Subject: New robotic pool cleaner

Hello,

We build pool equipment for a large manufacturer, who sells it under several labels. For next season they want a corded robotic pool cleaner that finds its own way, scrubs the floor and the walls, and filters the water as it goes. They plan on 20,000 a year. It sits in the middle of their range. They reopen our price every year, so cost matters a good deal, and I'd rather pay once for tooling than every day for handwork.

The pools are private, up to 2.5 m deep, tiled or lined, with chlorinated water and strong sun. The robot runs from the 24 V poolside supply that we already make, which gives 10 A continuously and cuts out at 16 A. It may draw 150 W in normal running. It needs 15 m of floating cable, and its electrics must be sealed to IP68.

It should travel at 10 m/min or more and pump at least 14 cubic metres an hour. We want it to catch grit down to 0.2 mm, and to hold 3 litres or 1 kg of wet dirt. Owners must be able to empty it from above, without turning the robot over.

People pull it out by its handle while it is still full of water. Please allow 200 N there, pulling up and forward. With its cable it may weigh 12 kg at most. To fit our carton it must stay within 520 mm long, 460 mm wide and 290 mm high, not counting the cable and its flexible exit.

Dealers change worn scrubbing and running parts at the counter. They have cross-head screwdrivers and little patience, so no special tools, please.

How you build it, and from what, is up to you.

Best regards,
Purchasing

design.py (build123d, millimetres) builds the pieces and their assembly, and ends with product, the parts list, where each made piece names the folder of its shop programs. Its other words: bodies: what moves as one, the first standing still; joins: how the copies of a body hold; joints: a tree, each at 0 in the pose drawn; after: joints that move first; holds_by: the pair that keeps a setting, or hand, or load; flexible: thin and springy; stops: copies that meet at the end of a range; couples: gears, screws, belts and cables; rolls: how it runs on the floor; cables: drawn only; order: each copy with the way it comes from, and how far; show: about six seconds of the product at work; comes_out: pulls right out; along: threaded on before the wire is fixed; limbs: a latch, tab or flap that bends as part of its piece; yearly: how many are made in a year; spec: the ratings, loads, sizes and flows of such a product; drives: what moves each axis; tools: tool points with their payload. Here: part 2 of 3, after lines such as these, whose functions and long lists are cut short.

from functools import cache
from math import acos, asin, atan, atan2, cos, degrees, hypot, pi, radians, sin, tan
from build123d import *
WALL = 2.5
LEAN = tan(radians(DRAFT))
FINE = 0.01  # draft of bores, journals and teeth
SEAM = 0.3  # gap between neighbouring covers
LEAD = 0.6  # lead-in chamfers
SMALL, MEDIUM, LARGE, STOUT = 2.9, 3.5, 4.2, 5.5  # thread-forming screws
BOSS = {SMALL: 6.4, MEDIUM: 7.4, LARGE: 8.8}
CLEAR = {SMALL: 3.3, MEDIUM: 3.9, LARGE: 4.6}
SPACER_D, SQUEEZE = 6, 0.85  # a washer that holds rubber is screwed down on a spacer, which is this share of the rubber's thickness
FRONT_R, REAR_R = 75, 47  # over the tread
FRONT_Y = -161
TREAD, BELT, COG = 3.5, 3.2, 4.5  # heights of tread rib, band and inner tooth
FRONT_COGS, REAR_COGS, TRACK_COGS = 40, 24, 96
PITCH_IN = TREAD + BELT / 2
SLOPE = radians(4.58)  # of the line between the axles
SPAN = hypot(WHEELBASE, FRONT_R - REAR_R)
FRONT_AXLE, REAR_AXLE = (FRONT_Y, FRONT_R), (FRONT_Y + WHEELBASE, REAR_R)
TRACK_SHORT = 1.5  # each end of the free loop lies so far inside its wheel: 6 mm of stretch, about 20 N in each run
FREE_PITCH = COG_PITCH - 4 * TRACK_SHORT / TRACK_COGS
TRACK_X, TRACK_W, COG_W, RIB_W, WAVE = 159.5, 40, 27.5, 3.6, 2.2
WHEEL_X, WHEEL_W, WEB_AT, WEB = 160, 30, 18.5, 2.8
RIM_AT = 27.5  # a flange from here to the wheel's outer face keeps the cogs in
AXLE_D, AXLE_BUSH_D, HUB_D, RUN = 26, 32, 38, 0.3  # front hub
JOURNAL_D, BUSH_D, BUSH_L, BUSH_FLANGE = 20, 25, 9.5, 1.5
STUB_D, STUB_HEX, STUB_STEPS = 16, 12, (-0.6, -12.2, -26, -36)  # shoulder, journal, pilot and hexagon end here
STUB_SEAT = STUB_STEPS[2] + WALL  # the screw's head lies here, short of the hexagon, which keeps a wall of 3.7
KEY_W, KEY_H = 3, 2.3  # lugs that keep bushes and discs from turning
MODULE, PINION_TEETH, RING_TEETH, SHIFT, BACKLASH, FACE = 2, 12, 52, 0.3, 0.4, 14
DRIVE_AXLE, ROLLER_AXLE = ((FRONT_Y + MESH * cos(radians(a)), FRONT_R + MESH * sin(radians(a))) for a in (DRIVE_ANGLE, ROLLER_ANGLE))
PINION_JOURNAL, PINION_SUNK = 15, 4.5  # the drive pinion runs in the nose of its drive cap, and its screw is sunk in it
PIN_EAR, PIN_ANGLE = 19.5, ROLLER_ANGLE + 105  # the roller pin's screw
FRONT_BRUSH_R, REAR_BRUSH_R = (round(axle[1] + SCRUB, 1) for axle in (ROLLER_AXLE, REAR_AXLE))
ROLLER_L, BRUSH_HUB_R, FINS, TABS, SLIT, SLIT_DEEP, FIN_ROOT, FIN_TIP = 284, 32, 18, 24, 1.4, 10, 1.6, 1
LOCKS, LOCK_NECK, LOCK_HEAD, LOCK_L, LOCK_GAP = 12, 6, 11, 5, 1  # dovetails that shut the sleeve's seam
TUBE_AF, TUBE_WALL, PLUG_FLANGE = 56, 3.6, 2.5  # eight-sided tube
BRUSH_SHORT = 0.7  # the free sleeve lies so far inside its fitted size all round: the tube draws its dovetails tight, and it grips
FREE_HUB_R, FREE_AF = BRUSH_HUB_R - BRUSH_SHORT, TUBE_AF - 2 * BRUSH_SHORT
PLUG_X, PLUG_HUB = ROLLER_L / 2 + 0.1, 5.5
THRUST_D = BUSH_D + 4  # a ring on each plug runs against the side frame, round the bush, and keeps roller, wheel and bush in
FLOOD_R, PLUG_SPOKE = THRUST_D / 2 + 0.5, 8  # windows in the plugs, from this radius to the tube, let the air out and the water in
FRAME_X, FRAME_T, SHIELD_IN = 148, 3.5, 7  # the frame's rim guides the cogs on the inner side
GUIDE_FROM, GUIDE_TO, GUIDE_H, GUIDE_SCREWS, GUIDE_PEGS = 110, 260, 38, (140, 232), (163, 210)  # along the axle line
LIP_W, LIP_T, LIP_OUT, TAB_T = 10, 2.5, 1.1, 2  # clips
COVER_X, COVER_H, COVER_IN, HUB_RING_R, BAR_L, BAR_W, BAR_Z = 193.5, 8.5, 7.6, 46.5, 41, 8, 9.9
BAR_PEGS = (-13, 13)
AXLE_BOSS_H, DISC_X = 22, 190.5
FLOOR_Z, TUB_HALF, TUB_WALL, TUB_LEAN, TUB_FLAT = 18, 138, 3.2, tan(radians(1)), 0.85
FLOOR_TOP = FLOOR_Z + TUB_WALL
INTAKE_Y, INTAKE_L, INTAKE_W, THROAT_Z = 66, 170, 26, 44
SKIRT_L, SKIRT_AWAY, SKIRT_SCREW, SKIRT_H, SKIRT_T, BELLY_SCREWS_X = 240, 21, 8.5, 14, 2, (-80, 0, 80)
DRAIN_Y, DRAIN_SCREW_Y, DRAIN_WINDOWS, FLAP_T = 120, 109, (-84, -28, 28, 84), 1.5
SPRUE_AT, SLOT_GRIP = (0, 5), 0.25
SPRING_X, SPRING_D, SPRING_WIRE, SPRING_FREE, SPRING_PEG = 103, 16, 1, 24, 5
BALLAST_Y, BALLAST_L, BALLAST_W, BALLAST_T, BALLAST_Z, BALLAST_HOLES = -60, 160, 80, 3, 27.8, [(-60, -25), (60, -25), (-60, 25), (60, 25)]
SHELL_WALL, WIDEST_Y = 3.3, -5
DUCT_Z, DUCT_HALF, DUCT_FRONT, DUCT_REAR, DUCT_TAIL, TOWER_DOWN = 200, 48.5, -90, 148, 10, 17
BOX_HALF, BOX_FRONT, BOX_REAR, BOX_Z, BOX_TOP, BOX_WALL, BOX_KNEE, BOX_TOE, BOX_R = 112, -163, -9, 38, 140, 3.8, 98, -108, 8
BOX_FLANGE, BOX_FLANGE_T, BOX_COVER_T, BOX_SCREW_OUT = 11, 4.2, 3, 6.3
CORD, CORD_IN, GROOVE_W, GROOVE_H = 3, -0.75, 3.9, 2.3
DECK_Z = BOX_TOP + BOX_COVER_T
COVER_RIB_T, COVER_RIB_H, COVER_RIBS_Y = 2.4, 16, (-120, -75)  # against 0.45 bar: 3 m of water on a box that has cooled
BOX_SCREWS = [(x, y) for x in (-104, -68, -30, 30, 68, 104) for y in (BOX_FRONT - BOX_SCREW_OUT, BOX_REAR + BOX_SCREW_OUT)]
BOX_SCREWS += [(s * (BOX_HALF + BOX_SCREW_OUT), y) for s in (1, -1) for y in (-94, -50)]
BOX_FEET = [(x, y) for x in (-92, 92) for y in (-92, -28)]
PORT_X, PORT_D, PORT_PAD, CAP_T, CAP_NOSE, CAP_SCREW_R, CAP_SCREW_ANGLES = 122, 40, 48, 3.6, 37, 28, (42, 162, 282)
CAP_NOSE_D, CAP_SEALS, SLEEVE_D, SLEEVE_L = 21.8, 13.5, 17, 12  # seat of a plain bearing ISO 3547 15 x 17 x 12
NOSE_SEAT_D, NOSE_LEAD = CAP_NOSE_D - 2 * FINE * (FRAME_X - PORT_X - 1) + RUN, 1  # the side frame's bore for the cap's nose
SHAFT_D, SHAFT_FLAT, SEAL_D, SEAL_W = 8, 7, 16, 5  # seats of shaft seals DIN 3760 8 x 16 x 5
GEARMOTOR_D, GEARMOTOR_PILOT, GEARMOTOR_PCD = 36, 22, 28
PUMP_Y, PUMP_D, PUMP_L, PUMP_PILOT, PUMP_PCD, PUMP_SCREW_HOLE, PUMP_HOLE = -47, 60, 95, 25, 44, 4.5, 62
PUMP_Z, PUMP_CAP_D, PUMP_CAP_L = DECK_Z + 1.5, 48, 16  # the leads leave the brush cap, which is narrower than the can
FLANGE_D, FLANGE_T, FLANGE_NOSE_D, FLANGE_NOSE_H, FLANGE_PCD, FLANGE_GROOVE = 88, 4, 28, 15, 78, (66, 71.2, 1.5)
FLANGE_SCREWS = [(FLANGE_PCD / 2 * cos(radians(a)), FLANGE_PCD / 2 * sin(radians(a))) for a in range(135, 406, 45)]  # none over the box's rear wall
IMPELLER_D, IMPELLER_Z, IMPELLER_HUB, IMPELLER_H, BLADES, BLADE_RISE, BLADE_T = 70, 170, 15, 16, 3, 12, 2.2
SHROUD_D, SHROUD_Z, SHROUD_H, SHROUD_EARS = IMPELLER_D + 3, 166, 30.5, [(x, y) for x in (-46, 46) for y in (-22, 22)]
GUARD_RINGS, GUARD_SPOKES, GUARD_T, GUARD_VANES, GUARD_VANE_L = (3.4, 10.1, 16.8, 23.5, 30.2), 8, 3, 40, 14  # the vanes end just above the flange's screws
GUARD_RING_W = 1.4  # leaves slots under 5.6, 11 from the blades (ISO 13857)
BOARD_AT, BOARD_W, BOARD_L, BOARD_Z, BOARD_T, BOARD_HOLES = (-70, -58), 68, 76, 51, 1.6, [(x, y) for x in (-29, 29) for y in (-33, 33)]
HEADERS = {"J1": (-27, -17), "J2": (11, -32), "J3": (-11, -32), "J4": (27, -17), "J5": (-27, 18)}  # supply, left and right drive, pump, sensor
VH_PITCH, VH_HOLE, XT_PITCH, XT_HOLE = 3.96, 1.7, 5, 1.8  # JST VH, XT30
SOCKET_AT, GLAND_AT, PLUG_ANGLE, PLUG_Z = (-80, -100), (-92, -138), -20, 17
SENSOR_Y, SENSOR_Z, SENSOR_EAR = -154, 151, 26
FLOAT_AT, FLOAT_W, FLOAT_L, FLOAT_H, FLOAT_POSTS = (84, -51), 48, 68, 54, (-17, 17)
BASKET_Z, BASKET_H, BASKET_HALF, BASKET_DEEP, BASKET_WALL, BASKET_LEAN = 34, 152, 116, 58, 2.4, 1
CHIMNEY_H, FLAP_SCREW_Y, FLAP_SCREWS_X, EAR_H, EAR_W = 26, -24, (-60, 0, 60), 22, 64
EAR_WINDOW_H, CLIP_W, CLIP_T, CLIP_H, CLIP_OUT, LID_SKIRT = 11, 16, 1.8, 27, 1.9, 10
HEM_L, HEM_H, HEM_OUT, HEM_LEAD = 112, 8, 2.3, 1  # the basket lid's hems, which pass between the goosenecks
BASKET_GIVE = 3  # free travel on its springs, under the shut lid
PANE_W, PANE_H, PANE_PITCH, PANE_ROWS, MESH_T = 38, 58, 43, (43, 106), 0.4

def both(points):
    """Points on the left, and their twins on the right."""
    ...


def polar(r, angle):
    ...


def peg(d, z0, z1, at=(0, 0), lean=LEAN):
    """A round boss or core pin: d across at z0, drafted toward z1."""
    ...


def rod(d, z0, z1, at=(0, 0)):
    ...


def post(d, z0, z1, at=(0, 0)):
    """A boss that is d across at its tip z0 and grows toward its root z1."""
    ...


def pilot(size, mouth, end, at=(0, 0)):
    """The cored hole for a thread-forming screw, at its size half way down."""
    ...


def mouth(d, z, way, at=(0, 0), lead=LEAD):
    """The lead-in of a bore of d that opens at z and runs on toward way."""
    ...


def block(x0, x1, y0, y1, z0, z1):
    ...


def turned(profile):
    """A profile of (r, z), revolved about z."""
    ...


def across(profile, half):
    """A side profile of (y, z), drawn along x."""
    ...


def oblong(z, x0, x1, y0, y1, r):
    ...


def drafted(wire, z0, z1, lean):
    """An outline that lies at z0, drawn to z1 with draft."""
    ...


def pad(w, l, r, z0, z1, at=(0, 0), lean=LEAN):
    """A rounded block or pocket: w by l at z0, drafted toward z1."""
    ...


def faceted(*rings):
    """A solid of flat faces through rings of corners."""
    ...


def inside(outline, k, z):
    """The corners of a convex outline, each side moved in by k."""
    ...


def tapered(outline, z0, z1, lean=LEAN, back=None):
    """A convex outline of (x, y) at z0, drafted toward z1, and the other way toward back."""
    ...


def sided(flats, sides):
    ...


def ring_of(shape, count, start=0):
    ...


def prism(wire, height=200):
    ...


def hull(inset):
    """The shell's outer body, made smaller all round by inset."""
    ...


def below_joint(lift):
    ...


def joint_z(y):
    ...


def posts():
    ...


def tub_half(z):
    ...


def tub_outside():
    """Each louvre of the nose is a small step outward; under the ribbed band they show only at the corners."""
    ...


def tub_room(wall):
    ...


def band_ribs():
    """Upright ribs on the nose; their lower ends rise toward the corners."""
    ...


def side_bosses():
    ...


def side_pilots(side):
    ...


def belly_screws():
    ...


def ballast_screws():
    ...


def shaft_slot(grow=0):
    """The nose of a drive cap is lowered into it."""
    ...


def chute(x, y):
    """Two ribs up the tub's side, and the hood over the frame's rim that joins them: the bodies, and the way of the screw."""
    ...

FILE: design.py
def make_chassis():
    belly = [(p, FLOOR_Z - SQUEEZE * thick) for group, thick in zip(belly_screws(), (SKIRT_T, FLAP_T)) for p in group]
    springs, grip = both([(SPRING_X, INTAKE_Y)]), SPRING_D / 2 - SPRING_WIRE + 0.25  # the end coil opens by 0.5 on its peg
    with BuildPart() as part:
        add(tub_outside())
        add(below_joint(0), mode=Mode.INTERSECT)
        add((hull(SHELL_WALL + SEAM) & below_joint(WALL)) - below_joint(0))
        add([Plane.YZ * post(BOSS[LARGE], s * FRAME_X, s * (tub_half(p[1]) - 1), p) for s in (1, -1) for p in side_bosses()]
            + [peg(11.6, joint_z(p[1]) + 1.3, top, p) for p, top in posts()] + [s for p, _ in posts() for s in chute(*p)[0]])
        add(tub_room(TUB_WALL), mode=Mode.SUBTRACT)
        # Slots for the drive shafts, intake throat, drain windows and the floor's bosses
        add([pad(INTAKE_L + 5, INTAKE_W + 5, 8, FLOOR_TOP - 1, THROAT_Z, (0, INTAKE_Y))]
            + [post(BOSS[MEDIUM], FLOOR_TOP + 6, FLOOR_TOP - 1, p) for p, _ in belly] + [post(SPACER_D, z, FLOOR_Z + 1, p) for p, z in belly + [(SPRUE_AT, belly[0][1])]]
            + [post(BOSS[MEDIUM], BALLAST_Z, FLOOR_TOP - 1, p) for p in ballast_screws()]
            + [Pos(*p, FLOOR_TOP) * turned([(0, -1), (grip, -1), (grip, 2), (grip - 0.6, SPRING_PEG), (0, SPRING_PEG)]) for p in springs]
            + [peg(13, FLOOR_TOP - 1, FLOOR_TOP + 2.5, p) for p in BOX_FEET])
        add([shaft_slot(), pad(INTAKE_L, INTAKE_W, 5.5, FLOOR_Z - 1, THROAT_Z + 1, (0, INTAKE_Y))]
            + [pad(48, 9, 3, FLOOR_Z - 1, FLOOR_TOP + 1, (x, DRAIN_Y)) for x in DRAIN_WINDOWS]
            + [pilot(MEDIUM, z, FLOOR_TOP + 4.8, p) for p, z in belly] + [pilot(MEDIUM, BALLAST_Z, FLOOR_Z + 1.8, p) for p in ballast_screws()]
            + [post(9.4, FLOOR_TOP, FLOOR_TOP + 6, p) for p in springs + BOX_FEET] + [post(CLEAR[LARGE], FLOOR_TOP, FLOOR_Z, p) for p in BOX_FEET]
            + [s for p, top in posts() for s in (chute(*p)[1], rod(CLEAR[MEDIUM], top - 4, top + 1, p), mouth(CLEAR[MEDIUM], top - WALL, 1, p, 0.4))]
            + side_pilots(1) + side_pilots(-1), mode=Mode.SUBTRACT)
        add((Compound(band_ribs()) & below_joint(0)).solids())
    return part.part


def make_skirt():
    """Slit rubber strip beside the intake"""
    with BuildPart() as part:
        add(across([(0, 0), (15, 0), (15, -SKIRT_T), (2.2, -SKIRT_T), (1.6, -SKIRT_H), (0.3, -SKIRT_H)], SKIRT_L / 2))
        with Locations(*[(x, 1, -SKIRT_H) for x in range(-100, 101, 40)]):
            Box(1.5, 6, 18, mode=Mode.SUBTRACT)
        add([rod(SPACER_D + 0.3, -3, 1, (x, SKIRT_SCREW)) for x in BELLY_SCREWS_X], mode=Mode.SUBTRACT)
    return part.part


DRAIN_FLAP = (230, -6.5, 19, 3, [(x, 0) for x in BELLY_SCREWS_X])  # length, edges, corner radius, holes
INTAKE_FLAP = (INTAKE_L + 16, -6.5, 45, 5, [(x, 0) for x in FLAP_SCREWS_X])


def flap(length, y0, y1, r, holes):
    with BuildPart() as part:
        with BuildSketch():
            with Locations((0, (y0 + y1) / 2)):
                RectangleRounded(length, y1 - y0, r)
            with Locations(*holes):
                Circle((SPACER_D + 0.3) / 2, mode=Mode.SUBTRACT)
        extrude(amount=FLAP_T)
    return part.part


def make_drain_flap():
    """Suction holds it shut; it lets the water out when the robot is lifted"""
    return flap(*DRAIN_FLAP)


def make_intake_flap():
    """Keeps the dirt in the basket when the pump stops"""
    return flap(*INTAKE_FLAP)


def make_ballast():
    with BuildPart() as part:
        with BuildSketch():
            RectangleRounded(BALLAST_L, BALLAST_W, 5)
            with Locations(*BALLAST_HOLES):
                Circle(2, mode=Mode.SUBTRACT)
        extrude(amount=BALLAST_T)
    return part.part


def make_spring():
    with BuildPart() as part:
        with BuildSketch():
            Circle(SPRING_D / 2)
            Circle(SPRING_D / 2 - SPRING_WIRE, mode=Mode.SUBTRACT)
        extrude(amount=BASKET_Z - FLOOR_TOP)
    return part.part


# ======== Running gear. These pieces lie with x to the rear and z outward.
ALONG = Rot(0, 0, -degrees(SLOPE))  # from the line between the axles to the level


def from_front(point):
    return point[0] - FRONT_Y, point[1] - FRONT_R


def teardrop(z, inset, short=0):
    """The track's outline made smaller by inset, with the rear axle on +x; short draws both ends in."""
    big, small, (nx, ny) = FRONT_R - inset, REAR_R - inset, ((FRONT_R - REAR_R) / (SPAN - 2 * short), cos(asin((FRONT_R - REAR_R) / (SPAN - 2 * short))))
    front, rear = short, SPAN - short
    a, b, c, d = (front + big * nx, big * ny, z), (front + big * nx, -big * ny, z), (rear + small * nx, -small * ny, z), (rear + small * nx, small * ny, z)
    return Wire([Edge.make_three_point_arc(a, (front - big, 0, z), b), Edge.make_line(b, c), Edge.make_three_point_arc(c, (rear + small, 0, z), d), Edge.make_line(d, a)])


def dish(inset, z0, z1, lean=LEAN, short=0):
    return drafted(teardrop(z0, inset, short), z0, z1, lean)


def on_track(k):
    """The place of the k-th inner tooth on the pitch line of the free loop: x points outward."""
    side, s = (1, k * FREE_PITCH) if k <= TRACK_COGS / 2 else (-1, (TRACK_COGS - k) * FREE_PITCH)
    span = SPAN - 2 * TRACK_SHORT
    big, small, wrap = FRONT_R - PITCH_IN, REAR_R - PITCH_IN, pi / 2 + asin((FRONT_R - REAR_R) / span)
    straight = span * sin(wrap)
    turn = min(s / big, wrap)
    run = min(max(s - big * wrap, 0), straight)
    turn += max(s - big * wrap - straight, 0) / small
    centre, r = TRACK_SHORT + span * run / straight, big + (small - big) * run / straight
    return Pos(centre - r * cos(turn), side * r * sin(turn)) * Rot(0, 0, 180 - side * degrees(turn))


def make_track():
    """Drawn at its free length, so it lies in the teeth of both wheels; moulded as an oval and not as a ring"""
    half, w = BELT / 2, TRACK_W
    with BuildPart() as rib:
        for height, wide in ((half - 0.5, RIB_W + 0.5), (half + TREAD - 0.1, RIB_W - 0.5)):
            with BuildSketch(Plane.YZ.offset(height)):
                with BuildLine():
                    for y in (-wide / 2, wide / 2):
                        ThreePointArc((y, 0), (y + WAVE, w / 4), (y, w / 2))
                        ThreePointArc((y, w / 2), (y - WAVE, 3 * w / 4), (y, w))
                    for z in (0, w):
                        Line((-wide / 2, z), (wide / 2, z))
                make_face()
        loft(ruled=True)
    cog = tapered([(0.5, -3.2), (0.5, 3.2), (-half - COG, 2), (-half - COG, -2)], COG_W, 0, FINE)
    with BuildPart() as part:
        add(dish(TREAD, 0, w, 0, TRACK_SHORT))
        add([dish(TREAD + BELT - FINE * abs(z - COG_W), z, COG_W, FINE, TRACK_SHORT) for z in (0, w)], mode=Mode.SUBTRACT)
        add([on_track(k) * cog for k in range(TRACK_COGS)])
        add([on_track(k) * rib.part for k in range(1, TRACK_COGS, 2)])
    return part.part


def gear_outline(z, teeth, root, tip, thick):
    """Involute teeth of 20 degrees, thick at the pitch circle; one points along +x."""
    pitch = MODULE * teeth / 2
    base = pitch * cos(radians(20))
    involute = lambda r: tan(acos(base / r)) - acos(base / r)
    half = lambda r: degrees(thick / 2 / pitch + involute(pitch) - involute(max(r, base)))
    start = max(root, base + 0.05)
    radii = [start + (tip - start) * t for t in (0, 0.2, 0.55, 1)]
    edges = []
    for k in range(teeth):
        mid, step = k * 360 / teeth, 360 / teeth
        at = lambda r, a: (*polar(r, mid + a), z)
        edges += [Edge.make_spline([at(r, s * half(r)) for r in radii]) for s in (-1, 1)]
        edges.append(Edge.make_three_point_arc(at(tip, -half(tip)), at(tip, 0), at(tip, half(tip))))
        edges.append(Edge.make_three_point_arc(at(start, half(start)), at(root, step / 2), at(start, step - half(start))) if start > root else
                     Edge.make_line(at(root, half(root)), at(root, step - half(root))))
    return Wire(edges)


def gear(teeth, root, tip, play, z0, z1):
    thick, k = MODULE * (pi / 2 + 2 * SHIFT * tan(radians(20))) + play, FINE * abs(z1 - z0)
    return Solid.make_loft([gear_outline(z0, teeth, root, tip, thick), gear_outline(z1, teeth, root - k, tip - k, thick - 2 * k)], True)


def pinion_teeth():
    """Their outer ends are chamfered, for the ring gear to slide over them."""
    pitch = MODULE * (PINION_TEETH / 2 + SHIFT)
    root, tip = pitch - 1.25 * MODULE, pitch + MODULE
    return gear(PINION_TEETH, root, tip, -BACKLASH / 2, STUB_STEPS[0], FACE) & turned([(0, -1), (tip + 1, -1), (tip + 1, FACE - 2.4), (root + 0.6, FACE), (0, FACE)])


def sprocket_radii(radius):
    """Of the teeth's roots and tips."""
    tip = radius - TREAD - BELT - 0.1
    return tip - COG - 0.3, tip


def sprocket(radius, count, start):
    """The toothed drum that the track wraps, with its flange on the outer side; the teeth's inner ends are ramps that stretch the track on."""
    root, tip = sprocket_radii(radius)
    tooth = lambda z, top, k: [(root - 1, k - 1.9, z), (top, k - 1.1, z), (top, 1.1 - k, z), (root - 1, 1.9 - k, z)]
    with BuildPart() as part:
        add(turned([(root - 2.3, 0), (root - 0.3, 0), (root, RIM_AT), (tip - 0.6, RIM_AT), (tip, RIM_AT + 0.6), (tip, WHEEL_W), (root - 2.3, WHEEL_W), (root - 2.5, WEB_AT + WEB),
                    (0, WEB_AT + WEB), (0, WEB_AT), (root - 2.5, WEB_AT)]))
    ramp = 4
    rings = [tooth(z, tip - drop, k) for z, drop, k in ((0, 2, 0.5), (ramp, FINE * (RIM_AT - ramp), FINE * (RIM_AT - ramp)), (RIM_AT + 1, 0.02, 0))]
    return part.part, ring_of(Solid.make_loft([Wire.make_polygon(ring) for ring in rings], True), count, start)


def make_front_wheel():
    """Four spokes, and a ring gear on the inner side"""
    pitch, mid, rim = MODULE * (RING_TEETH / 2 + SHIFT), WEB_AT + WEB / 2, sprocket_radii(FRONT_R)[0] - 1.5
    drum, teeth = sprocket(FRONT_R, FRONT_COGS, 180 / FRONT_COGS)
    gaps = gear(RING_TEETH, pitch - 0.8 * MODULE, pitch + 1.25 * MODULE + 0.2, BACKLASH / 2 + 0.3, -1, WEB_AT + 2)
    with BuildPart() as part:
        add(drum)
        add([peg(HUB_D, mid, -0.3), peg(HUB_D, mid, WHEEL_W + 0.1)])
        add(ring_of(tapered([(17.5, -1), (rim, -1), (rim, 1), (17.5, 1)], mid, WHEEL_W - 3), 4))
        with BuildSketch(Plane.XY.offset(WEB_AT - 1)) as windows:
            Circle(47)
            Circle(25, mode=Mode.SUBTRACT)
            for angle in (0, 90):
                Rectangle(120, 20, angle, mode=Mode.SUBTRACT)
            fillet(windows.vertices(), 3)
        extrude(amount=WEB + 2, mode=Mode.SUBTRACT)
        add([peg(AXLE_BUSH_D + RUN, -0.6, WHEEL_W + 1, lean=FINE), mouth(AXLE_BUSH_D + RUN, -0.3, 1)], mode=Mode.SUBTRACT)
        add([*teeth, post(2 * pitch + 9.6, 0, WEB_AT + 1) - gaps - turned([(0, 0), (pitch + 1.5, 0), (pitch - 2.5, 1.6), (0, 1.6)])])
    return part.part


def spigot(d, z0, z1):
    """A journal that is d across at z0, with a lead-in at its lower end z1."""
    r = d / 2 - FINE * (z0 - z1 - LEAD)
    return turned([(0, z0), (d / 2, z0), (r, z1 + LEAD), (r - LEAD, z1), (0, z1)])


def stub():
    """Journal, pilot and hexagon that plug into a roller"""
    shoulder, neck, nose, end = STUB_STEPS
    hexagon = faceted(*[inside(sided(STUB_HEX, 6), k, z) for z, k in ((nose + 1, 0), (end + 1, FINE * (nose - end)), (end, LEAD))])
    return [spigot(JOURNAL_D, shoulder + 0.5, neck), spigot(STUB_D, neck + 1, nose), hexagon]


def stub_bore(top):
    return [post(JOURNAL_D - 5.6, STUB_STEPS[1] + WALL, top), post(STUB_D - 5.8, STUB_SEAT, 0), post(CLEAR[LARGE], STUB_STEPS[3], STUB_SEAT + 1)]


def make_rear_wheel():
    mid, rim = WEB_AT + WEB / 2, sprocket_radii(REAR_R)[0] - 1.5
    drum, teeth = sprocket(REAR_R, REAR_COGS, 180 / REAR_COGS)
    with BuildPart() as part:
        add(drum)
        add([peg(JOURNAL_D + 3.4, mid, STUB_STEPS[0]), peg(JOURNAL_D + 3.4, mid, WHEEL_W), *stub()])
        add(ring_of(tapered([(10.5, -0.9), (rim, -0.9), (rim, 0.9), (10.5, 0.9)], mid, 4), 6))
        add([*stub_bore(WHEEL_W + 1), post(JOURNAL_D - 2.2, 2, WHEEL_W + 1)], mode=Mode.SUBTRACT)
        add(teeth)
    return part.part


def make_roller_pinion():
    with BuildPart() as part:
        add([pinion_teeth(), *stub()])
        add(stub_bore(FACE + 1), mode=Mode.SUBTRACT)
    return part.part


def flatted(d, z0, z1, lean=0):
    """A shaft or bore with its flat toward +x."""
    flat = SHAFT_FLAT - SHAFT_D + d / 2
    return (peg(d, z0, z1, lean=lean) & tapered([(-d, -d), (flat, -d), (flat, d), (-d, d)], z0, z1, lean)).solid()


def flat_side(z):
    """All but the flat of a bore whose mouth lies at z: its edge stops against the shaft's ramp."""
    return block(-SHAFT_D, SHAFT_FLAT - SHAFT_D / 2, -SHAFT_D, SHAFT_D, z - 2, z + 2)


def make_drive_pinion():
    shoulder, neck = STUB_STEPS[:2]
    seat = FACE - PINION_SUNK
    with BuildPart() as part:
        add([pinion_teeth(), spigot(PINION_JOURNAL, shoulder + 0.5, neck)])
        add([post(16.4, seat, FACE)] + [post(2.2, shoulder + WALL, seat + 1, p) for p in ring_points(6.9, 8)], mode=Mode.SUBTRACT)
        add([flatted(SHAFT_D + 0.05, shoulder, end, -FINE) for end in (neck, seat)] + [mouth(SHAFT_D + 0.3, neck, 1, lead=0.4) & flat_side(neck)], mode=Mode.SUBTRACT)
    return part.part


def keyway(x0, x1, z0, z1):
    return block(x0, x1, -KEY_W / 2 - 0.15, KEY_W / 2 + 0.15, z0, z1)


def pin_screw():
    return [at + step for at, step in zip(ROLLER_AXLE, polar(PIN_EAR, PIN_ANGLE))]


def make_bush():
    """Plain bearing, keyed in the side frame; the shoulder of its wheel or pinion keeps it in"""
    with BuildPart() as part:
        add([peg(BUSH_D + 0.08, BUSH_L, 0, lean=FINE), rod(BUSH_D + 4, BUSH_L, BUSH_L + BUSH_FLANGE)])
        add(block(BUSH_D / 2 - 1, BUSH_D / 2 + 1.5, -KEY_W / 2, KEY_W / 2, BUSH_L - KEY_H, BUSH_L))
        add(peg(JOURNAL_D + RUN, BUSH_L + BUSH_FLANGE, 0, lean=FINE), mode=Mode.SUBTRACT)
        chamfer(part.edges().group_by(Axis.Z)[0], 0.5)
        chamfer(part.edges().group_by(Axis.Z)[-1].sort_by(SortBy.RADIUS)[0], 0.4)
    return part.part


def make_roller_pin():
    """Carries the idle end of the front roller"""
    end = STUB_STEPS[2] + WHEEL_X - FRAME_X
    with BuildPart() as part:
        with BuildSketch(Plane.XY.offset(BUSH_L)):
            Circle(BUSH_D / 2 + 2)
            SlotCenterPoint((PIN_EAR / 2, 0), (PIN_EAR, 0), 9)
            with Locations((PIN_EAR, 0)):
                Circle(CLEAR[SMALL] / 2, mode=Mode.SUBTRACT)
        extrude(amount=BUSH_FLANGE)
        add([peg(BUSH_D - 0.4, BUSH_L, 0, lean=FINE), peg(STUB_D, 1, end, lean=FINE)])
        chamfer(part.edges().group_by(Axis.Z)[0], 0.8)
        add([post(BUSH_D - 5.4, WALL, BUSH_L + 2), post(STUB_D - 5, end + WALL, 3)], mode=Mode.SUBTRACT)
    return part.part


AXLE_BUSH_L, AXLE_FLANGE = DISC_X - FRAME_X - FRAME_T, WHEEL_X - 0.6 - FRAME_X - FRAME_T


def make_axle_bush():
    """The front wheel turns on it; notches at its ends take the lugs of frame and disc"""
    with BuildPart() as part:
        add([peg(AXLE_BUSH_D, AXLE_FLANGE, AXLE_BUSH_L, lean=FINE), peg(AXLE_BUSH_D, AXLE_FLANGE - 1, 0), rod(HUB_D + 1, AXLE_FLANGE - 2, AXLE_FLANGE)])
        chamfer(part.edges().group_by(Axis.Z)[-1], 0.8)
        add([peg(AXLE_D + 0.15, 0, AXLE_BUSH_L), *[keyway(-20, 20, z - KEY_H - 0.3, z + KEY_H + 0.3) for z in (0, AXLE_BUSH_L)]], mode=Mode.SUBTRACT)
    return part.part


DISC_SEAT = FRAME_X + AXLE_BOSS_H - DISC_X


def make_retaining_disc():
    with BuildPart() as part:
        add([rod(44, 0, WALL), peg(19.6, 1, DISC_SEAT)] + [block(s * 13, s * 15.4, -KEY_W / 2, KEY_W / 2, -KEY_H, 1) for s in (1, -1)])
        add([post(14.4, DISC_SEAT + WALL, WALL + 1), rod(CLEAR[LARGE], DISC_SEAT - 1, 0)], mode=Mode.SUBTRACT)
    return part.part


@cache
def side_frame():
    """Wheel shield and bearing plate of the left side."""
    nose, *seats = [from_front(p) for p in (DRIVE_AXLE, ROLLER_AXLE, REAR_AXLE)]
    screws = [from_front(p) for p in side_bosses()]
    top = DISC_X - FRAME_X - 1
    with BuildPart() as part:
        add(ALONG * dish(SHIELD_IN, BUSH_L, 0))
        fillet(part.edges().group_by(Axis.Z)[0], 2)
        add(ALONG * dish(SHIELD_IN + WALL, BUSH_L + 1, FRAME_T), mode=Mode.SUBTRACT)
        # Axle with its screw boss and lugs, bush seats, stiffening ribs and sockets for the chassis
        add([post(BUSH_D + 4.6, BUSH_L, 1, p) for p in seats] + [post(NOSE_SEAT_D + 4.6, BUSH_L, 1, nose), peg(AXLE_D, FRAME_T, top)])
        add([ALONG * tapered([(u - 0.9, -h), (u + 0.9, -h), (u + 0.9, h), (u - 0.9, h)], 1, BUSH_L - 1) for u, h in ((u, FRONT_R - SHIELD_IN - 1.3 - u * sin(SLOPE)) for u in (72, 300))])
        add([block(-17, 17, -KEY_W / 2, KEY_W / 2, 1, FRAME_T + KEY_H), post(BOSS[SMALL], BUSH_L, 1, from_front(pin_screw()))])
        add(post(AXLE_D - 5.8, FRAME_T, top + 1), mode=Mode.SUBTRACT)
        add([post(BOSS[LARGE], AXLE_BOSS_H, 1)] + [peg(13, 1, -2, p) for p in screws])
        add([pilot(LARGE, AXLE_BOSS_H, FRAME_T), pilot(SMALL, BUSH_L, 0.9, from_front(pin_screw()))], mode=Mode.SUBTRACT)
        # The drive cap's nose is seated beside the axle, so that this one piece holds the pinion in mesh with the ring gear
        add([peg(NOSE_SEAT_D, 0, BUSH_L, nose, FINE), mouth(NOSE_SEAT_D, 0, 1, nose, NOSE_LEAD)], mode=Mode.SUBTRACT)
        add([peg(BUSH_D, BUSH_L, 0, p, FINE) for p in seats] + [Pos(*p) * keyway(0, BUSH_D / 2 + 2.8, BUSH_L - KEY_H - 0.3, BUSH_L) for p in seats], mode=Mode.SUBTRACT)
        add([s for p in screws for s in (post(BOSS[LARGE] + 0.3, 0, -3, p), post(CLEAR[LARGE], FRAME_T, -1, p))], mode=Mode.SUBTRACT)
    return part.part


def make_left_frame():
    return side_frame()


def make_right_frame():
    return mirror(side_frame(), Plane.XZ)


def guide_half(u):
    return FRONT_R - TREAD - BELT - COG - 0.6 - u * sin(SLOPE)


def guide_tray(inset, z):
    sections = []
    for h, k in ((z, inset + LEAN * (GUIDE_H - z)), (GUIDE_H + inset, inset - LEAN * inset)):
        half = lambda u: guide_half(u) - k
        with BuildSketch(Plane.XY.offset(h)) as sketch:
            Polygon((GUIDE_FROM + k, -half(GUIDE_FROM)), (GUIDE_TO - k, -half(GUIDE_TO)), (GUIDE_TO - k, half(GUIDE_TO)), (GUIDE_FROM + k, half(GUIDE_FROM)), align=None)
            fillet(sketch.vertices(), 12 - k)
        sections.append(sketch.sketch.face().outer_wire())
    return Solid.make_loft(sections, True)


def make_track_guide():
    """Its skids carry the track between the wheels, and its lips take the cover's clips; they slope both ways, so that the cover can be prised off"""
    with BuildPart() as part:
        add(guide_tray(0, 0))
        for u, s in ((GUIDE_FROM, -1), (GUIDE_TO, 1)):
            with BuildSketch(Plane.XZ):
                Polygon(*[(u + s * out, GUIDE_H - LIP_T + up) for out, up in ((-1, -0.4), (-0.1, -0.4), (LIP_OUT, 0.6), (LIP_OUT, 0.9), (0.1, LIP_T), (-1, LIP_T))], align=None)
            extrude(amount=LIP_W / 2, both=True)
        add(guide_tray(WALL, WALL), mode=Mode.SUBTRACT)
        add([post(8.2, GUIDE_H, 1, (u, 0)) for u in GUIDE_PEGS])
        add([peg(4.3, GUIDE_H, WALL + 1, (u, 0), FINE) for u in GUIDE_PEGS] + [rod(CLEAR[LARGE], -1, 4, (u, 0)) for u in GUIDE_SCREWS], mode=Mode.SUBTRACT)
    return part.part


CLIP_Z = FRAME_X + FRAME_T + GUIDE_H - COVER_X
CLIPS = ((GUIDE_FROM - 0.4, -1), (GUIDE_TO + 0.4, 1))


def clip_windows():
    sections = lambda u, s: [[(u + s * run, y * (LIP_W / 2 + k), CLIP_Z - LIP_T / 2 + z * (LIP_T / 2 + k)) for y, z in ((-1, -1), (1, -1), (1, 1), (-1, 1))] for run, k in ((-0.5, 0.1), (4, 0.2))]
    return [faceted(*sections(u, s)) for u, s in CLIPS]


def side_cover(hand):
    """It lies along the line between the axles; only the bright bar's plinth, which is level, makes it left or right."""
    ceiling, r, level = COVER_H - WALL, HUB_RING_R, Rot(0, 0, hand * degrees(SLOPE))
    with BuildPart() as room:
        add(dish(COVER_IN + WALL - 0.05, -1, ceiling, 0.05))
        fillet(room.edges().group_by(Axis.Z)[-1], 3)
    with BuildPart() as part:
        add(dish(COVER_IN, 0, COVER_H, 0.05))
        fillet(part.edges().group_by(Axis.Z)[-1], 5.5)
        add(room.part, mode=Mode.SUBTRACT)
        # Sunk ring round the hub face, and the plinth
        add(turned([(r + 2.5, ceiling + 0.5), (r - 1.5, ceiling - 2.3), (r - 6.5, ceiling - 2.3), (r - 12, ceiling + 0.5)]))
        add(turned([(r + 0.5, COVER_H + 0.4), (r - 2.6, COVER_H - 2.3), (r - 5.2, COVER_H - 2.3), (r - 6.4, COVER_H - 1), (r - 14, COVER_H + 0.1), (r - 14, COVER_H + 0.4)]), mode=Mode.SUBTRACT)
        add(level * Solid.make_loft([oblong(z, -BAR_L / 2 - k, BAR_L / 2 + k, -BAR_W / 2 - k, BAR_W / 2 + k, BAR_W / 2 + k - 0.1) for z, k in ((COVER_H - 0.2, 7), (BAR_Z, 1))], True))
        add([level * peg(3, BAR_Z, ceiling - 1, (x, 0), FINE) for x in BAR_PEGS], mode=Mode.SUBTRACT)
        # Ribs that seat it on the track guide, clips, locating pegs and a ring that backs its tail on the rear hub
        add([tapered([(u - 0.9, -h), (u + 0.9, -h), (u + 0.9, h), (u - 0.9, h)], ceiling + 1, CLIP_Z, FINE) for u, h in ((u, guide_half(u) - 0.5) for u in GUIDE_PEGS)])
        add([tapered([(u, -9), (u + s * TAB_T, -9), (u + s * TAB_T, 9), (u, 9)], ceiling + 1, CLIP_Z - LIP_T - 4, FINE) for u, s in CLIPS])
        add([peg(4.4, ceiling + 1, CLIP_Z - 8, (u, 0), FINE) for u in GUIDE_PEGS])
        hub = WHEEL_X + WHEEL_W + 1.5 - COVER_X
        add(Pos(SPAN, 0) * turned([(9.4, ceiling + 1), (11.4, ceiling + 1), (11.2, hub), (9.6, hub)]))
        add(clip_windows(), mode=Mode.SUBTRACT)
    return part.part


def make_left_cover():
    return side_cover(1)


def make_right_cover():
    return side_cover(-1)


def make_hub_bar():
    with BuildPart() as part:
        with BuildSketch():
            SlotOverall(BAR_L, BAR_W)
        extrude(amount=1.6)
        fillet(part.edges().group_by(Axis.Z)[-1], 1)
        add([peg(2.9, 0, -3, (x, 0), FINE) for x in BAR_PEGS])
        chamfer(part.edges().group_by(Axis.Z)[0], 0.3)
    return part.part


# ======== Rollers
def brush_seam():
    """The slit along the sleeve, on +y between two fins, which runs round its dovetails."""
    pitch, half = ROLLER_L / LOCKS, LOCK_L / 2
    line = [(-half, -ROLLER_L / 2 - 2)]
    for z in ((k + 0.5) * pitch - ROLLER_L / 2 for k in range(LOCKS)):
        line += [(-half, z - LOCK_NECK / 2), (half, z - LOCK_HEAD / 2), (half, z + LOCK_HEAD / 2), (-half, z + LOCK_NECK / 2)]
    line.append((-half, ROLLER_L / 2 + 2))
    with BuildPart() as part:
        with BuildSketch(Plane.XZ.offset(2 - FREE_AF / 2)):
            with BuildLine():
                offset(Polyline(*line), LOCK_GAP / 2, kind=Kind.INTERSECTION)
            make_face()
        extrude(amount=FREE_AF / 2 - FREE_HUB_R - 3)
    return part.part


def brush(radius):
    """A sleeve with rows of slit fins, which is stretched round the tube and shut by its dovetails; moulded round and not flat"""
    pitch, foot = ROLLER_L / TABS, radius - SLIT_DEEP
    with BuildPart() as fin:
        with BuildSketch():
            Polygon((FREE_HUB_R - 1, -FIN_ROOT / 2), (radius, -FIN_TIP / 2), (radius, FIN_TIP / 2), (FREE_HUB_R - 1, FIN_ROOT / 2), align=None)
        extrude(amount=(ROLLER_L - SLIT) / 2, both=True)
        with Locations(*[(foot, 0, k * pitch - ROLLER_L / 2) for k in range(1, TABS)]):
            Box(radius, 2 * FIN_ROOT, SLIT, align=(Align.MIN, Align.CENTER, Align.CENTER), mode=Mode.SUBTRACT)
    with BuildPart() as part:
        with BuildSketch():
            Circle(FREE_HUB_R)
            Polygon(*sided(FREE_AF, 8), align=None, mode=Mode.SUBTRACT)
        extrude(amount=ROLLER_L / 2, both=True)
        add(brush_seam(), mode=Mode.SUBTRACT)
        add(ring_of(fin.part, FINS))
    return part.part


def make_front_brush():
    return brush(FRONT_BRUSH_R - BRUSH_SHORT)


def make_rear_brush():
    return brush(REAR_BRUSH_R - BRUSH_SHORT)


def make_roller_tube():
    with BuildPart() as part:
        with BuildSketch():
            Polygon(*sided(TUBE_AF, 8), align=None)
            Polygon(*sided(TUBE_AF - 2 * TUBE_WALL, 8), align=None, mode=Mode.SUBTRACT)
        extrude(amount=PLUG_X, both=True)
    return part.part


PLUG_PILOT, PLUG_FLOOR = (WHEEL_X + z - PLUG_X for z in STUB_STEPS[2:])


def roller_plug():
    """Flange with four flood windows, eight-sided spigot, hub and thrust ring"""
    flats = TUBE_AF - 2 * TUBE_WALL + 0.14
    with BuildPart() as part:
        with BuildSketch():
            Polygon(*sided(flats - 5, 8), align=None)
            Circle(FLOOD_R, mode=Mode.SUBTRACT)
            for angle in (0, 90):
                Rectangle(flats, PLUG_SPOKE, angle, mode=Mode.SUBTRACT)
        windows = extrude(amount=PLUG_FLANGE, mode=Mode.PRIVATE)
        add([rod(2 * BRUSH_HUB_R, 0, PLUG_FLANGE) - windows])
        add(faceted(*[inside(sided(flats, 8), k, z) for z, k in ((0, 0), (-6, 6 * FINE), (-16, 0.46))]) - tapered(sided(flats - 4.8, 8), 0, -17, -LEAN))
        add([peg(STUB_D + 5.6, 1, PLUG_PILOT - WALL), peg(STUB_D + 6, 1, PLUG_HUB)])
        add(peg(THRUST_D, 1, PLUG_HUB) - post(BUSH_D, 1, PLUG_HUB))
        add(ring_of(tapered([(9.5, -0.8), (flats / 2 - 1.3, -0.8), (flats / 2 - 1.3, 0.8), (9.5, 0.8)], 1, -10), 4))
        add([peg(STUB_D + RUN, PLUG_HUB, PLUG_PILOT - 0.4, lean=FINE), mouth(STUB_D + RUN, PLUG_HUB, -1)], mode=Mode.SUBTRACT)
    return part.part


def make_drive_plug():
    with BuildPart() as part:
        add(roller_plug())
        add([peg(STUB_HEX + 6, PLUG_PILOT - 1, PLUG_FLOOR - WALL), peg(BOSS[LARGE] + 0.4, PLUG_FLOOR - 1, PLUG_FLOOR - 16)])
        add(faceted(*[inside(sided(STUB_HEX + 0.15, 6), k, z) for z, k in ((PLUG_PILOT - 0.4, -LEAD), (PLUG_PILOT - 1.2, 0), (PLUG_FLOOR - 0.4, 0.08))]), mode=Mode.SUBTRACT)
        add(rod(8.4, PLUG_FLOOR - 1, PLUG_FLOOR))  # the land that the stub is drawn against
        add(pilot(LARGE, PLUG_FLOOR, PLUG_FLOOR - 14), mode=Mode.SUBTRACT)
    return part.part


def make_idle_plug():
    """It turns freely on the right-hand stub, so that the tracks can run at different speeds; the washer on the rear wheel's stub runs behind its hub."""
    end = PLUG_FLOOR + RUN
    with BuildPart() as part:
        add(roller_plug())
        add(peg(STUB_D + 4.6, PLUG_PILOT - 1, end))
        add(peg(STUB_D - 0.8, PLUG_PILOT, end, lean=FINE), mode=Mode.SUBTRACT)
    return part.part


# ======== Motor unit
def box_outline(z, grow):
    return oblong(z, -BOX_HALF - grow, BOX_HALF + grow, BOX_FRONT - grow, BOX_REAR + grow, BOX_R + grow)


def box_body(inset):
    sections = []
    for z, front in ((BOX_Z + inset, BOX_TOE + 0.42 * inset), (BOX_KNEE + 0.4 * inset, BOX_FRONT + 0.6 + inset), (BOX_TOP + inset, BOX_FRONT + inset)):
        k = inset + (BOX_TOP - z) * LEAN
        sections.append(oblong(z, k - BOX_HALF, BOX_HALF - k, front, BOX_REAR - k, BOX_R - inset))
    return Solid.make_loft(sections, True)


def box_ring(grow, width, z0, z1):
    return prism(box_outline(z0, grow + width / 2), z1 - z0) - prism(box_outline(z0, grow - width / 2), z1 - z0)


def cap_screws():
    return [polar(CAP_SCREW_R, a) for a in CAP_SCREW_ANGLES]


def port_bores(side):
    place = Plane.YZ * Pos(*DRIVE_AXLE)
    return [place * peg(PORT_D + 0.4, side * PORT_X, side * (BOX_HALF - BOX_WALL - 1.5))] + [place * pilot(MEDIUM, side * PORT_X, side * (BOX_HALF - 1), p) for p in cap_screws()]


def board_screws():
    return [(BOARD_AT[0] + x, BOARD_AT[1] + y) for x, y in BOARD_HOLES]

def make_motor_box():
    place, floor = Plane.YZ * Pos(*DRIVE_AXLE), BOX_Z + BOX_WALL
    with BuildPart() as part:
        add(box_body(0))
        add(Solid.make_loft([box_outline(BOX_TOP, BOX_FLANGE), box_outline(BOX_TOP - BOX_FLANGE_T, BOX_FLANGE - 0.1)], True))
        for s in (1, -1):
            add([place * post(d, s * PORT_X, s * (BOX_HALF - 8), p) for d, p in [(PORT_PAD, (0, 0))] + [(BOSS[MEDIUM] + 1, p) for p in cap_screws()]])
        add([post(BOSS[LARGE], FLOOR_TOP, BOX_Z + 1, p) for p in BOX_FEET] + [post(BOSS[MEDIUM], BOX_TOP - 11, BOX_TOP - 1, p) for p in BOX_SCREWS])
        add(box_body(BOX_WALL), mode=Mode.SUBTRACT)
        add([post(BOSS[SMALL], BOARD_Z, floor - 1, p) for p in board_screws()])
        add(port_bores(1) + port_bores(-1) + [box_ring(-CORD_IN, GROOVE_W, BOX_TOP - GROOVE_H, BOX_TOP + 1)], mode=Mode.SUBTRACT)
        add([pilot(MEDIUM, BOX_TOP, BOX_TOP - 11, p) for p in BOX_SCREWS] + [pilot(LARGE, FLOOR_TOP, BOX_Z, p) for p in BOX_FEET], mode=Mode.SUBTRACT)
        add([pilot(SMALL, BOARD_Z, floor, p) for p in board_screws()], mode=Mode.SUBTRACT)
    return part.part


def round_pump(points):
    return [(x, PUMP_Y + y) for x, y in points]


def square(pcd):
    return [polar(pcd / 2, a) for a in (45, 135, 225, 315)]


def cover_ribs():
    """A grid on the dry side, from wall to wall through the bosses of the pump's flange."""
    half, edge, bosses_at = COVER_RIB_T / 2, BOX_WALL + 0.8, FLANGE_PCD / 2
    front, rear, end = BOX_FRONT + edge, BOX_REAR - edge, BOX_HALF - edge
    fields = [(x - half, x + half, front, rear) for x in (bosses_at, -bosses_at)] + [(-half, half, front, PUMP_Y - bosses_at)]
    fields += [(-end, end, COVER_RIBS_Y[0] - half, COVER_RIBS_Y[0] + half)] + [(s * polar(bosses_at, 45)[0], s * end, COVER_RIBS_Y[1] - half, COVER_RIBS_Y[1] + half) for s in (1, -1)]
    return [tapered([(x0, y0), (x1, y0), (x1, y1), (x0, y1)], BOX_TOP + 1, BOX_TOP - COVER_RIB_H) for x0, x1, y0, y1 in fields]


def make_box_cover():
    """The groove in the pump's pad faces up, and keeps an O-ring 66 x 2 while the pump is lowered."""
    floats = both([(FLOAT_AT[0], FLOAT_AT[1] + y) for y in FLOAT_POSTS])
    ears, flange, sensor = round_pump(SHROUD_EARS), round_pump(FLANGE_SCREWS), both([(SENSOR_EAR, SENSOR_Y)])
    inner, outer, deep = FLANGE_GROOVE
    with BuildPart() as part:
        add(prism(box_outline(BOX_TOP, BOX_FLANGE), BOX_COVER_T))
        add([rod(FLANGE_D, DECK_Z - 1, PUMP_Z, (0, PUMP_Y))] + [post(BOSS[MEDIUM], SHROUD_Z, DECK_Z - 1, p) for p in ears])
        add([post(BOSS[MEDIUM], BOX_TOP - 9, BOX_TOP + 1, p) for p in flange] + [post(BOSS[SMALL], SENSOR_Z, DECK_Z - 1, p) for p in sensor])
        add([peg(8.4, DECK_Z - 1, DECK_Z + 30, p) for p in floats])
        # Ribs over the seal where the drive caps leave no room for a screw, and on the dry side
        add([tapered([(x - 1.3, BOX_FRONT + 2), (x + 1.3, BOX_FRONT + 2), (x + 1.3, BOX_REAR - 2), (x - 1.3, BOX_REAR - 2)], DECK_Z - 1, DECK_Z + 9) for x in (BOX_HALF, -BOX_HALF)])
        add(cover_ribs())
        add([rod(CLEAR[MEDIUM], BOX_TOP, DECK_Z, p) for p in BOX_SCREWS] + [pilot(MEDIUM, SHROUD_Z, DECK_Z, p) for p in ears], mode=Mode.SUBTRACT)
        add([pilot(MEDIUM, PUMP_Z, BOX_TOP - 6.5, p) for p in flange] + [pilot(SMALL, SENSOR_Z, DECK_Z - 0.6, p) for p in sensor], mode=Mode.SUBTRACT)
        add([post(3.6, DECK_Z, DECK_Z + 31, p) for p in floats], mode=Mode.SUBTRACT)
        add([rod(d, BOX_TOP - 1, DECK_Z + 1, p) for d, p in ((16.3, SOCKET_AT), (12.3, GLAND_AT))], mode=Mode.SUBTRACT)
        add([post(PUMP_HOLE, BOX_TOP, PUMP_Z, (0, PUMP_Y)), mouth(PUMP_HOLE, PUMP_Z, -1, (0, PUMP_Y), 0.4)], mode=Mode.SUBTRACT)
        add(Pos(0, PUMP_Y, PUMP_Z) * turned([(inner / 2, 0), (outer / 2, 0), (outer / 2, -deep), (inner / 2, -deep)]), mode=Mode.SUBTRACT)
        add(rod(14.6, DECK_Z - 0.75, DECK_Z, GLAND_AT), mode=Mode.SUBTRACT)  # seat of an O-ring 12 x 1
    return part.part


# r, z from the nose inward
CAP_BORE = [(SLEEVE_D / 2 + 0.35, CAP_NOSE), (SLEEVE_D / 2, CAP_NOSE - 1), (SLEEVE_D / 2, CAP_NOSE - SLEEVE_L), (SEAL_D / 2 + 0.25, CAP_NOSE - SLEEVE_L),
            (SEAL_D / 2 + 0.25, CAP_SEALS + 0.7), (SEAL_D / 2, CAP_SEALS), (SEAL_D / 2, CAP_SEALS - 2 * SEAL_W)]


def make_drive_cap():
    """Carries a gearmotor, its two shaft seals and the pinion's bearing on one axis, and shuts the port over an O-ring 41 x 2."""
    with BuildPart() as part:
        add([peg(PORT_PAD + 2, 0, CAP_T), peg(CAP_NOSE_D, 1, CAP_NOSE, lean=FINE), peg(SEAL_D + 11, 1, CAP_T + 0.8)] + [peg(9.6, 0, CAP_T, p) for p in ring_points(CAP_SCREW_R, 3)])
        add(turned([(GEARMOTOR_D / 2 + 0.2, 1), (PORT_D / 2, 1), (PORT_D / 2, -2.4), (PORT_D / 2 - 0.5, -3), (GEARMOTOR_D / 2 + 0.3, -3)]))
        add(turned([(20.5, 0), (23.1, 0), (23.1, 1.5), (20.5, 1.5)]), mode=Mode.SUBTRACT)
        add([rod(GEARMOTOR_PILOT + 0.1, 0, 2.1), mouth(GEARMOTOR_PILOT + 0.1, 0, 1, lead=0.4), rod(SHAFT_D + 1, 0, 5)], mode=Mode.SUBTRACT)
        # Both seats are bored to H8, behind lead-ins of 20 degrees
        add(turned([(0, CAP_NOSE), *CAP_BORE, (0, CAP_BORE[-1][1])]), mode=Mode.SUBTRACT)
        add([s for p in square(GEARMOTOR_PCD) for s in (post(3.3, 0, CAP_T, p), rod(6.2, CAP_T, CAP_T + 2, p))], mode=Mode.SUBTRACT)
        add([post(CLEAR[MEDIUM], 0, CAP_T, p) for p in ring_points(CAP_SCREW_R, 3)], mode=Mode.SUBTRACT)
    return part.part


def ring_points(r, count):
    return [polar(r, k * 360 / count) for k in range(count)]


FLANGE_SEAL_Z, FLANGE_PILOT_H = FLANGE_NOSE_H - 2 * SEAL_W, 2.5


def make_pump_flange():
    """Carries the pump motor and two shaft seals, and gives the motor's heat to the water."""
    with BuildPart() as part:
        add(turned([(4.5, FLANGE_PILOT_H), (PUMP_PILOT / 2, FLANGE_PILOT_H), (PUMP_PILOT / 2, 0.4), (PUMP_PILOT / 2 + 0.4, 0), (FLANGE_D / 2, 0), (FLANGE_D / 2, FLANGE_T - 0.5), (FLANGE_D / 2 - 0.5, FLANGE_T),
                    (FLANGE_NOSE_D / 2, FLANGE_T), (FLANGE_NOSE_D / 2, FLANGE_NOSE_H - 2), (FLANGE_NOSE_D / 2 - 2, FLANGE_NOSE_H), (SEAL_D / 2 + 0.5, FLANGE_NOSE_H),
                    (SEAL_D / 2, FLANGE_NOSE_H - 0.8), (SEAL_D / 2, FLANGE_SEAL_Z), (4.5, FLANGE_SEAL_Z)]))
        with Locations(Plane.XY.offset(FLANGE_T)):
            with Locations(*FLANGE_SCREWS):
                Hole(CLEAR[MEDIUM] / 2)
            with Locations(*square(PUMP_PCD)):
                Hole(PUMP_SCREW_HOLE / 2)
    return part.part


def blade_sections(lower=0, wider=0):
    """Root and tip of a blade; with lower, the steel under it."""
    sections = []
    for x in (4.5, IMPELLER_D / 2 + 1 + 6 * wider):
        y, k = -0.84 * x - wider, BLADE_RISE / 2 * (1 + wider / (0.84 * x))
        mid, t = IMPELLER_H / 2, BLADE_T * hypot(1, 0.25 * BLADE_RISE / (0.84 * x)) / 2
        sections.append(Wire.make_polygon([(x, -y, mid - k), (x, y, mid + k), (x, y, -lower), (x, -y, -lower)] if lower else
                                          [(x, -y, mid - k + t), (x, y, mid + k + t), (x, y, mid + k - t), (x, -y, mid - k - t)]))
    return Solid.make_loft(sections, True)


def make_impeller():
    """The hub is drafted downward under each blade, and upward elsewhere."""
    with BuildPart() as part:
        add(ring_of(blade_sections(), BLADES))
        add(rod(IMPELLER_D, -1, IMPELLER_H + 1), mode=Mode.INTERSECT)
        add([peg(IMPELLER_HUB, 0, IMPELLER_H), *ring_of(post(IMPELLER_HUB, 0, IMPELLER_H) & blade_sections(1), BLADES)])
        add([flatted(SHAFT_D + 0.05, IMPELLER_H, 0, -FINE), mouth(SHAFT_D + 0.4, 0, 1, lead=0.4) & flat_side(0)], mode=Mode.SUBTRACT)
    return part.part


def make_shroud():
    """Rings above and vanes below keep fingers from the impeller."""
    r = SHROUD_D / 2
    with BuildPart() as part:
        with BuildSketch():
            Circle(r + 9.5)
            for ear in SHROUD_EARS[1::2]:
                SlotCenterPoint((0, 0), ear, 11)
        extrude(amount=WALL)
        add(peg(SHROUD_D + 5.6, 1, SHROUD_H))
        add(turned([(0, -1), (r + 3.5, -1), (r + 0.9, 1.6), (r + 0.1, 4), (r - 0.2, SHROUD_H), (0, SHROUD_H)]), mode=Mode.SUBTRACT)
        with BuildSketch(Plane.XY.offset(SHROUD_H)):
            for ring in reversed(GUARD_RINGS):
                Circle(ring + GUARD_RING_W / 2)
                Circle(ring - GUARD_RING_W / 2, mode=Mode.SUBTRACT)
            with PolarLocations((r + 1 + GUARD_RINGS[0]) / 2, GUARD_SPOKES):
                Rectangle(r + 1 - GUARD_RINGS[0], 1.8)
        extrude(amount=-GUARD_T)
        add(ring_of(tapered([(r + 2.7, -0.9), (r + 9.2, -0.9), (r + 9.2, 0.9), (r + 2.7, 0.9)], 0.5, -GUARD_VANE_L), GUARD_VANES))
        add([rod(CLEAR[MEDIUM], -1, 4, p) for p in SHROUD_EARS], mode=Mode.SUBTRACT)
    return part.part


def make_float():
    with BuildPart() as part:
        add(pad(FLOAT_W, FLOAT_L, 6, 0, FLOAT_H, lean=0.025))
        add([peg(8, 0, 32, (0, y)) for y in FLOAT_POSTS], mode=Mode.SUBTRACT)
    return part.part


def make_board():
    with BuildPart() as part:
        with BuildSketch():
            Rectangle(BOARD_W, BOARD_L)
            with Locations(*BOARD_HOLES):
                Circle(1.6, mode=Mode.SUBTRACT)
            for name, pitch, hole in (("J1", XT_PITCH, XT_HOLE), ("J4", VH_PITCH, VH_HOLE)):
                with Locations(HEADERS[name]), GridLocations(pitch, 0, 2, 1):
                    Circle(hole / 2, mode=Mode.SUBTRACT)
        extrude(amount=BOARD_T)
    return part.part


# ======== Filter basket
BASKET_FLARE = tan(radians(BASKET_LEAN))
BASKET_FOOT, FLAP_SEAT = FLOOR_TOP + SPRING_PEG + BASKET_GIVE - BASKET_Z, CHIMNEY_H + SQUEEZE * FLAP_T


def basket_body(inset, top):
    return pad(2 * (BASKET_HALF - inset + BASKET_FLARE * inset), 2 * (BASKET_DEEP - inset + BASKET_FLARE * inset), 8 - inset, inset, top, lean=-BASKET_FLARE)


def basket_walls():
    """Each wall's outer face, with y up and z outward, and the number of panes along it."""
    return [(Rot(0, 0, a) * Pos(0, -d, 0) * Rot(90 + BASKET_LEAN, 0, 0), n) for a, d, n in ((0, BASKET_DEEP, 5), (90, BASKET_HALF, 2), (180, BASKET_DEEP, 5), (270, BASKET_HALF, 2))]


def basket_windows(wall):
    place, count = basket_walls()[wall]
    place = place * Rot(-BASKET_LEAN, 0, 0)
    panes = [(PANE_W, PANE_H, (k - (count - 1) / 2) * PANE_PITCH, y) for k in range(count) for y in PANE_ROWS]
    if count == 2:
        panes.append((EAR_W - 14, EAR_WINDOW_H, 0, BASKET_H + EAR_H / 2))
    return [place * pad(w, h, 3, y * BASKET_FLARE - BASKET_WALL - 1, 20, (x, y), 0) for w, h, x, y in panes]


def make_basket():
    screws = [(x, FLAP_SCREW_Y) for x in FLAP_SCREWS_X]
    with BuildPart() as part:
        add(basket_body(0, BASKET_H + EAR_H))
        add(basket_body(BASKET_WALL, BASKET_H + EAR_H + 1), mode=Mode.SUBTRACT)
        # The end walls rise into two lifting ears
        add([across([(s * EAR_W / 2, BASKET_H + EAR_H + 1), (s * (EAR_W / 2 + 4), BASKET_H), (s * 80, BASKET_H), (s * 80, BASKET_H + EAR_H + 1)], 130) for s in (1, -1)], mode=Mode.SUBTRACT)
        add([pad(INTAKE_L + 10.4, INTAKE_W + 10.4, 10.7, 1, CHIMNEY_H)] + [post(BOSS[MEDIUM], CHIMNEY_H, 1, p) for p in screws] + [post(SPACER_D, FLAP_SEAT, CHIMNEY_H - 1, p) for p in screws])
        add([peg(SPRING_D - 2 * SPRING_WIRE - 0.4, 1, BASKET_FOOT, p) for p in both([(SPRING_X, 0)])])
        add([pad(INTAKE_L + 5.6, INTAKE_W + 5.6, 8.3, -1, CHIMNEY_H + 1)] + [pilot(MEDIUM, FLAP_SEAT, BASKET_WALL, p) for p in screws], mode=Mode.SUBTRACT)
        add([post(8.6, 0, BASKET_FOOT, p) for p in both([(SPRING_X, 0)])], mode=Mode.SUBTRACT)
        add([s for wall in range(4) for s in basket_windows(wall)], mode=Mode.SUBTRACT)
    return part.part


LID_HALF = BASKET_HALF + BASKET_H * BASKET_FLARE - BASKET_WALL - 0.3  # over the basket lid's skirt
CLIP_SEAT = (EAR_H + EAR_WINDOW_H) / 2 - 0.15  # the top of its barbs


def make_basket_lid():
    """A clip at each end catches in the window of the basket's ear; the duct bears on its grip and holds the basket down on its springs."""
    half, deep = (v + BASKET_H * BASKET_FLARE for v in (BASKET_HALF, BASKET_DEEP))
    inset, top = half - LID_HALF, DUCT_Z - BASKET_Z - BASKET_H
    hem = faceted(*[inside([(x, deep + y) for x, y in ((-HEM_L / 2, gap), (HEM_L / 2, gap), (HEM_L / 2, HEM_OUT), (-HEM_L / 2, HEM_OUT))], -LEAN * z, z)
                    for z, gap in ((0, SEAM), (2.5 - HEM_H, SEAM), (-HEM_H, SEAM + HEM_LEAD))])
    with BuildPart() as clip:
        with BuildSketch(Plane.XZ):
            Polygon(*[(LID_HALF + x, z) for x, z in ((-CLIP_T - 0.1, 1), (-0.1, 1), (0, CLIP_SEAT - 5.5), (CLIP_OUT, CLIP_SEAT - 1), (CLIP_OUT, CLIP_SEAT), (0, CLIP_SEAT),
                                                     (-0.15, CLIP_H), (0.2 - CLIP_T, CLIP_H))], align=None)
        extrude(amount=CLIP_W, both=True)
        add(pad(4 * half, CLIP_W, 1, 0, CLIP_H + 1), mode=Mode.INTERSECT)
    with BuildPart() as part:
        add(pad(2 * half, 2 * deep, 10, 0, 2, lean=0))
        add([block(s * (LID_HALF + 0.1), s * 130, -EAR_W / 2 - 4.5, EAR_W / 2 + 4.5, -1, 3) for s in (1, -1)], mode=Mode.SUBTRACT)
        add(pad(2 * LID_HALF, 2 * (deep - inset), 8, 0, -LID_SKIRT, lean=0.03))
        add(pad(2 * (LID_HALF - 2), 2 * (deep - inset - 2), 6, 0, -LID_SKIRT - 1, lean=-LEAN), mode=Mode.SUBTRACT)
        add([pad(16, 84, 7, 1, top, lean=0.05), *ring_of(clip.part, 2)])
        add(pad(12, 80, 5, 0, top - 2, lean=0.05), mode=Mode.SUBTRACT)
        # A hem outside each long wall keeps its rim under the lid when a dirty mesh presses it outward
        add(ring_of(hem + block(-HEM_L / 2, HEM_L / 2, deep - 1, deep + HEM_OUT, 0, 2), 2))
    return part.part


def make_mesh(panes):
    with BuildPart() as part:
        with Locations((0, sum(PANE_ROWS) / 2, -BASKET_WALL - MESH_T / 2)):
            Box(panes * PANE_PITCH + 3, PANE_ROWS[1] - PANE_ROWS[0] + PANE_H + 8, MESH_T)
    return part.part


# ======== Bought parts
def pan_head(d, length, head, high, point):
    with BuildPart() as part:
        add(turned([(0, -length), (d * (0.1 if point else 0.39), -length), (d / 2, (0.8 if point else 0.12) * d - length), (d / 2, 0), (head / 2, 0),
                    (head / 2, 0.5 * high), (0.33 * head, high), (0, high)]))
        add([Rot(0, 0, a) * block(-0.26 * head, 0.26 * head, -0.1 * d, 0.1 * d, 0.4 * high, high) for a in (0, 90)], mode=Mode.SUBTRACT)
    return part.part


@cache
def tapping(d, length):
    return pan_head(d, length, 1.9 * d, 0.83 * d, True)


@cache
def machine_screw(d, length):
    return pan_head(d, length, *{3: (5.6, 2.4), 4: (8, 3.1)}[d], False)


def make_washer(bore, across, thick):
    return turned([(bore / 2, 0), (across / 2, 0), (across / 2, thick), (bore / 2, thick)])


def make_lock_nut(d, flats):
    with BuildPart() as part:
        with BuildSketch():
            RegularPolygon(flats / 2, 6, major_radius=False)
            Circle(d / 2, mode=Mode.SUBTRACT)
        extrude(amount=5)
    return part.part


def make_shaft_seal():
    outer, inner = SEAL_D / 2 + 0.13, SHAFT_D / 2  # its rubber rim is 0.26 over size
    return turned([(outer - 0.4, 0), (outer, 0.5), (outer, SEAL_W), (outer - 1.2, SEAL_W), (outer - 1.2, 1.2), (inner + 1.4, 1.2), (inner + 1.4, 4.2), (inner, 3.8), (inner, 3.2), (inner + 0.5, 0)])


def make_o_ring(bore, cord=2):
    return Solid.make_torus((bore + cord) / 2, cord / 2)


def make_box_seal():
    with BuildPart() as part:
        path = box_outline(0, -CORD_IN)
        with BuildSketch(Plane(path @ 0, z_dir=path % 0)):
            Circle(CORD / 2)
        sweep(path=path)
    return part.part


def make_gearmotor():
    """Planetary gearbox, 555 motor and Hall encoder in a row."""
    r = GEARMOTOR_D / 2
    with BuildPart() as part:
        add(turned([(0, -106), (16, -106), (17, -105), (17, -93), (r - 0.1, -93), (r - 0.1, -37), (r - 1, -37), (r - 1, -36), (r, -36), (r, 0), (GEARMOTOR_PILOT / 2, 0), (GEARMOTOR_PILOT / 2, 2), (0, 2)]))
        add([rod(SHAFT_D + 0.05, -20, 2)] + [rod(3, -6, 0, p) for p in square(GEARMOTOR_PCD)], mode=Mode.SUBTRACT)
    return part.part
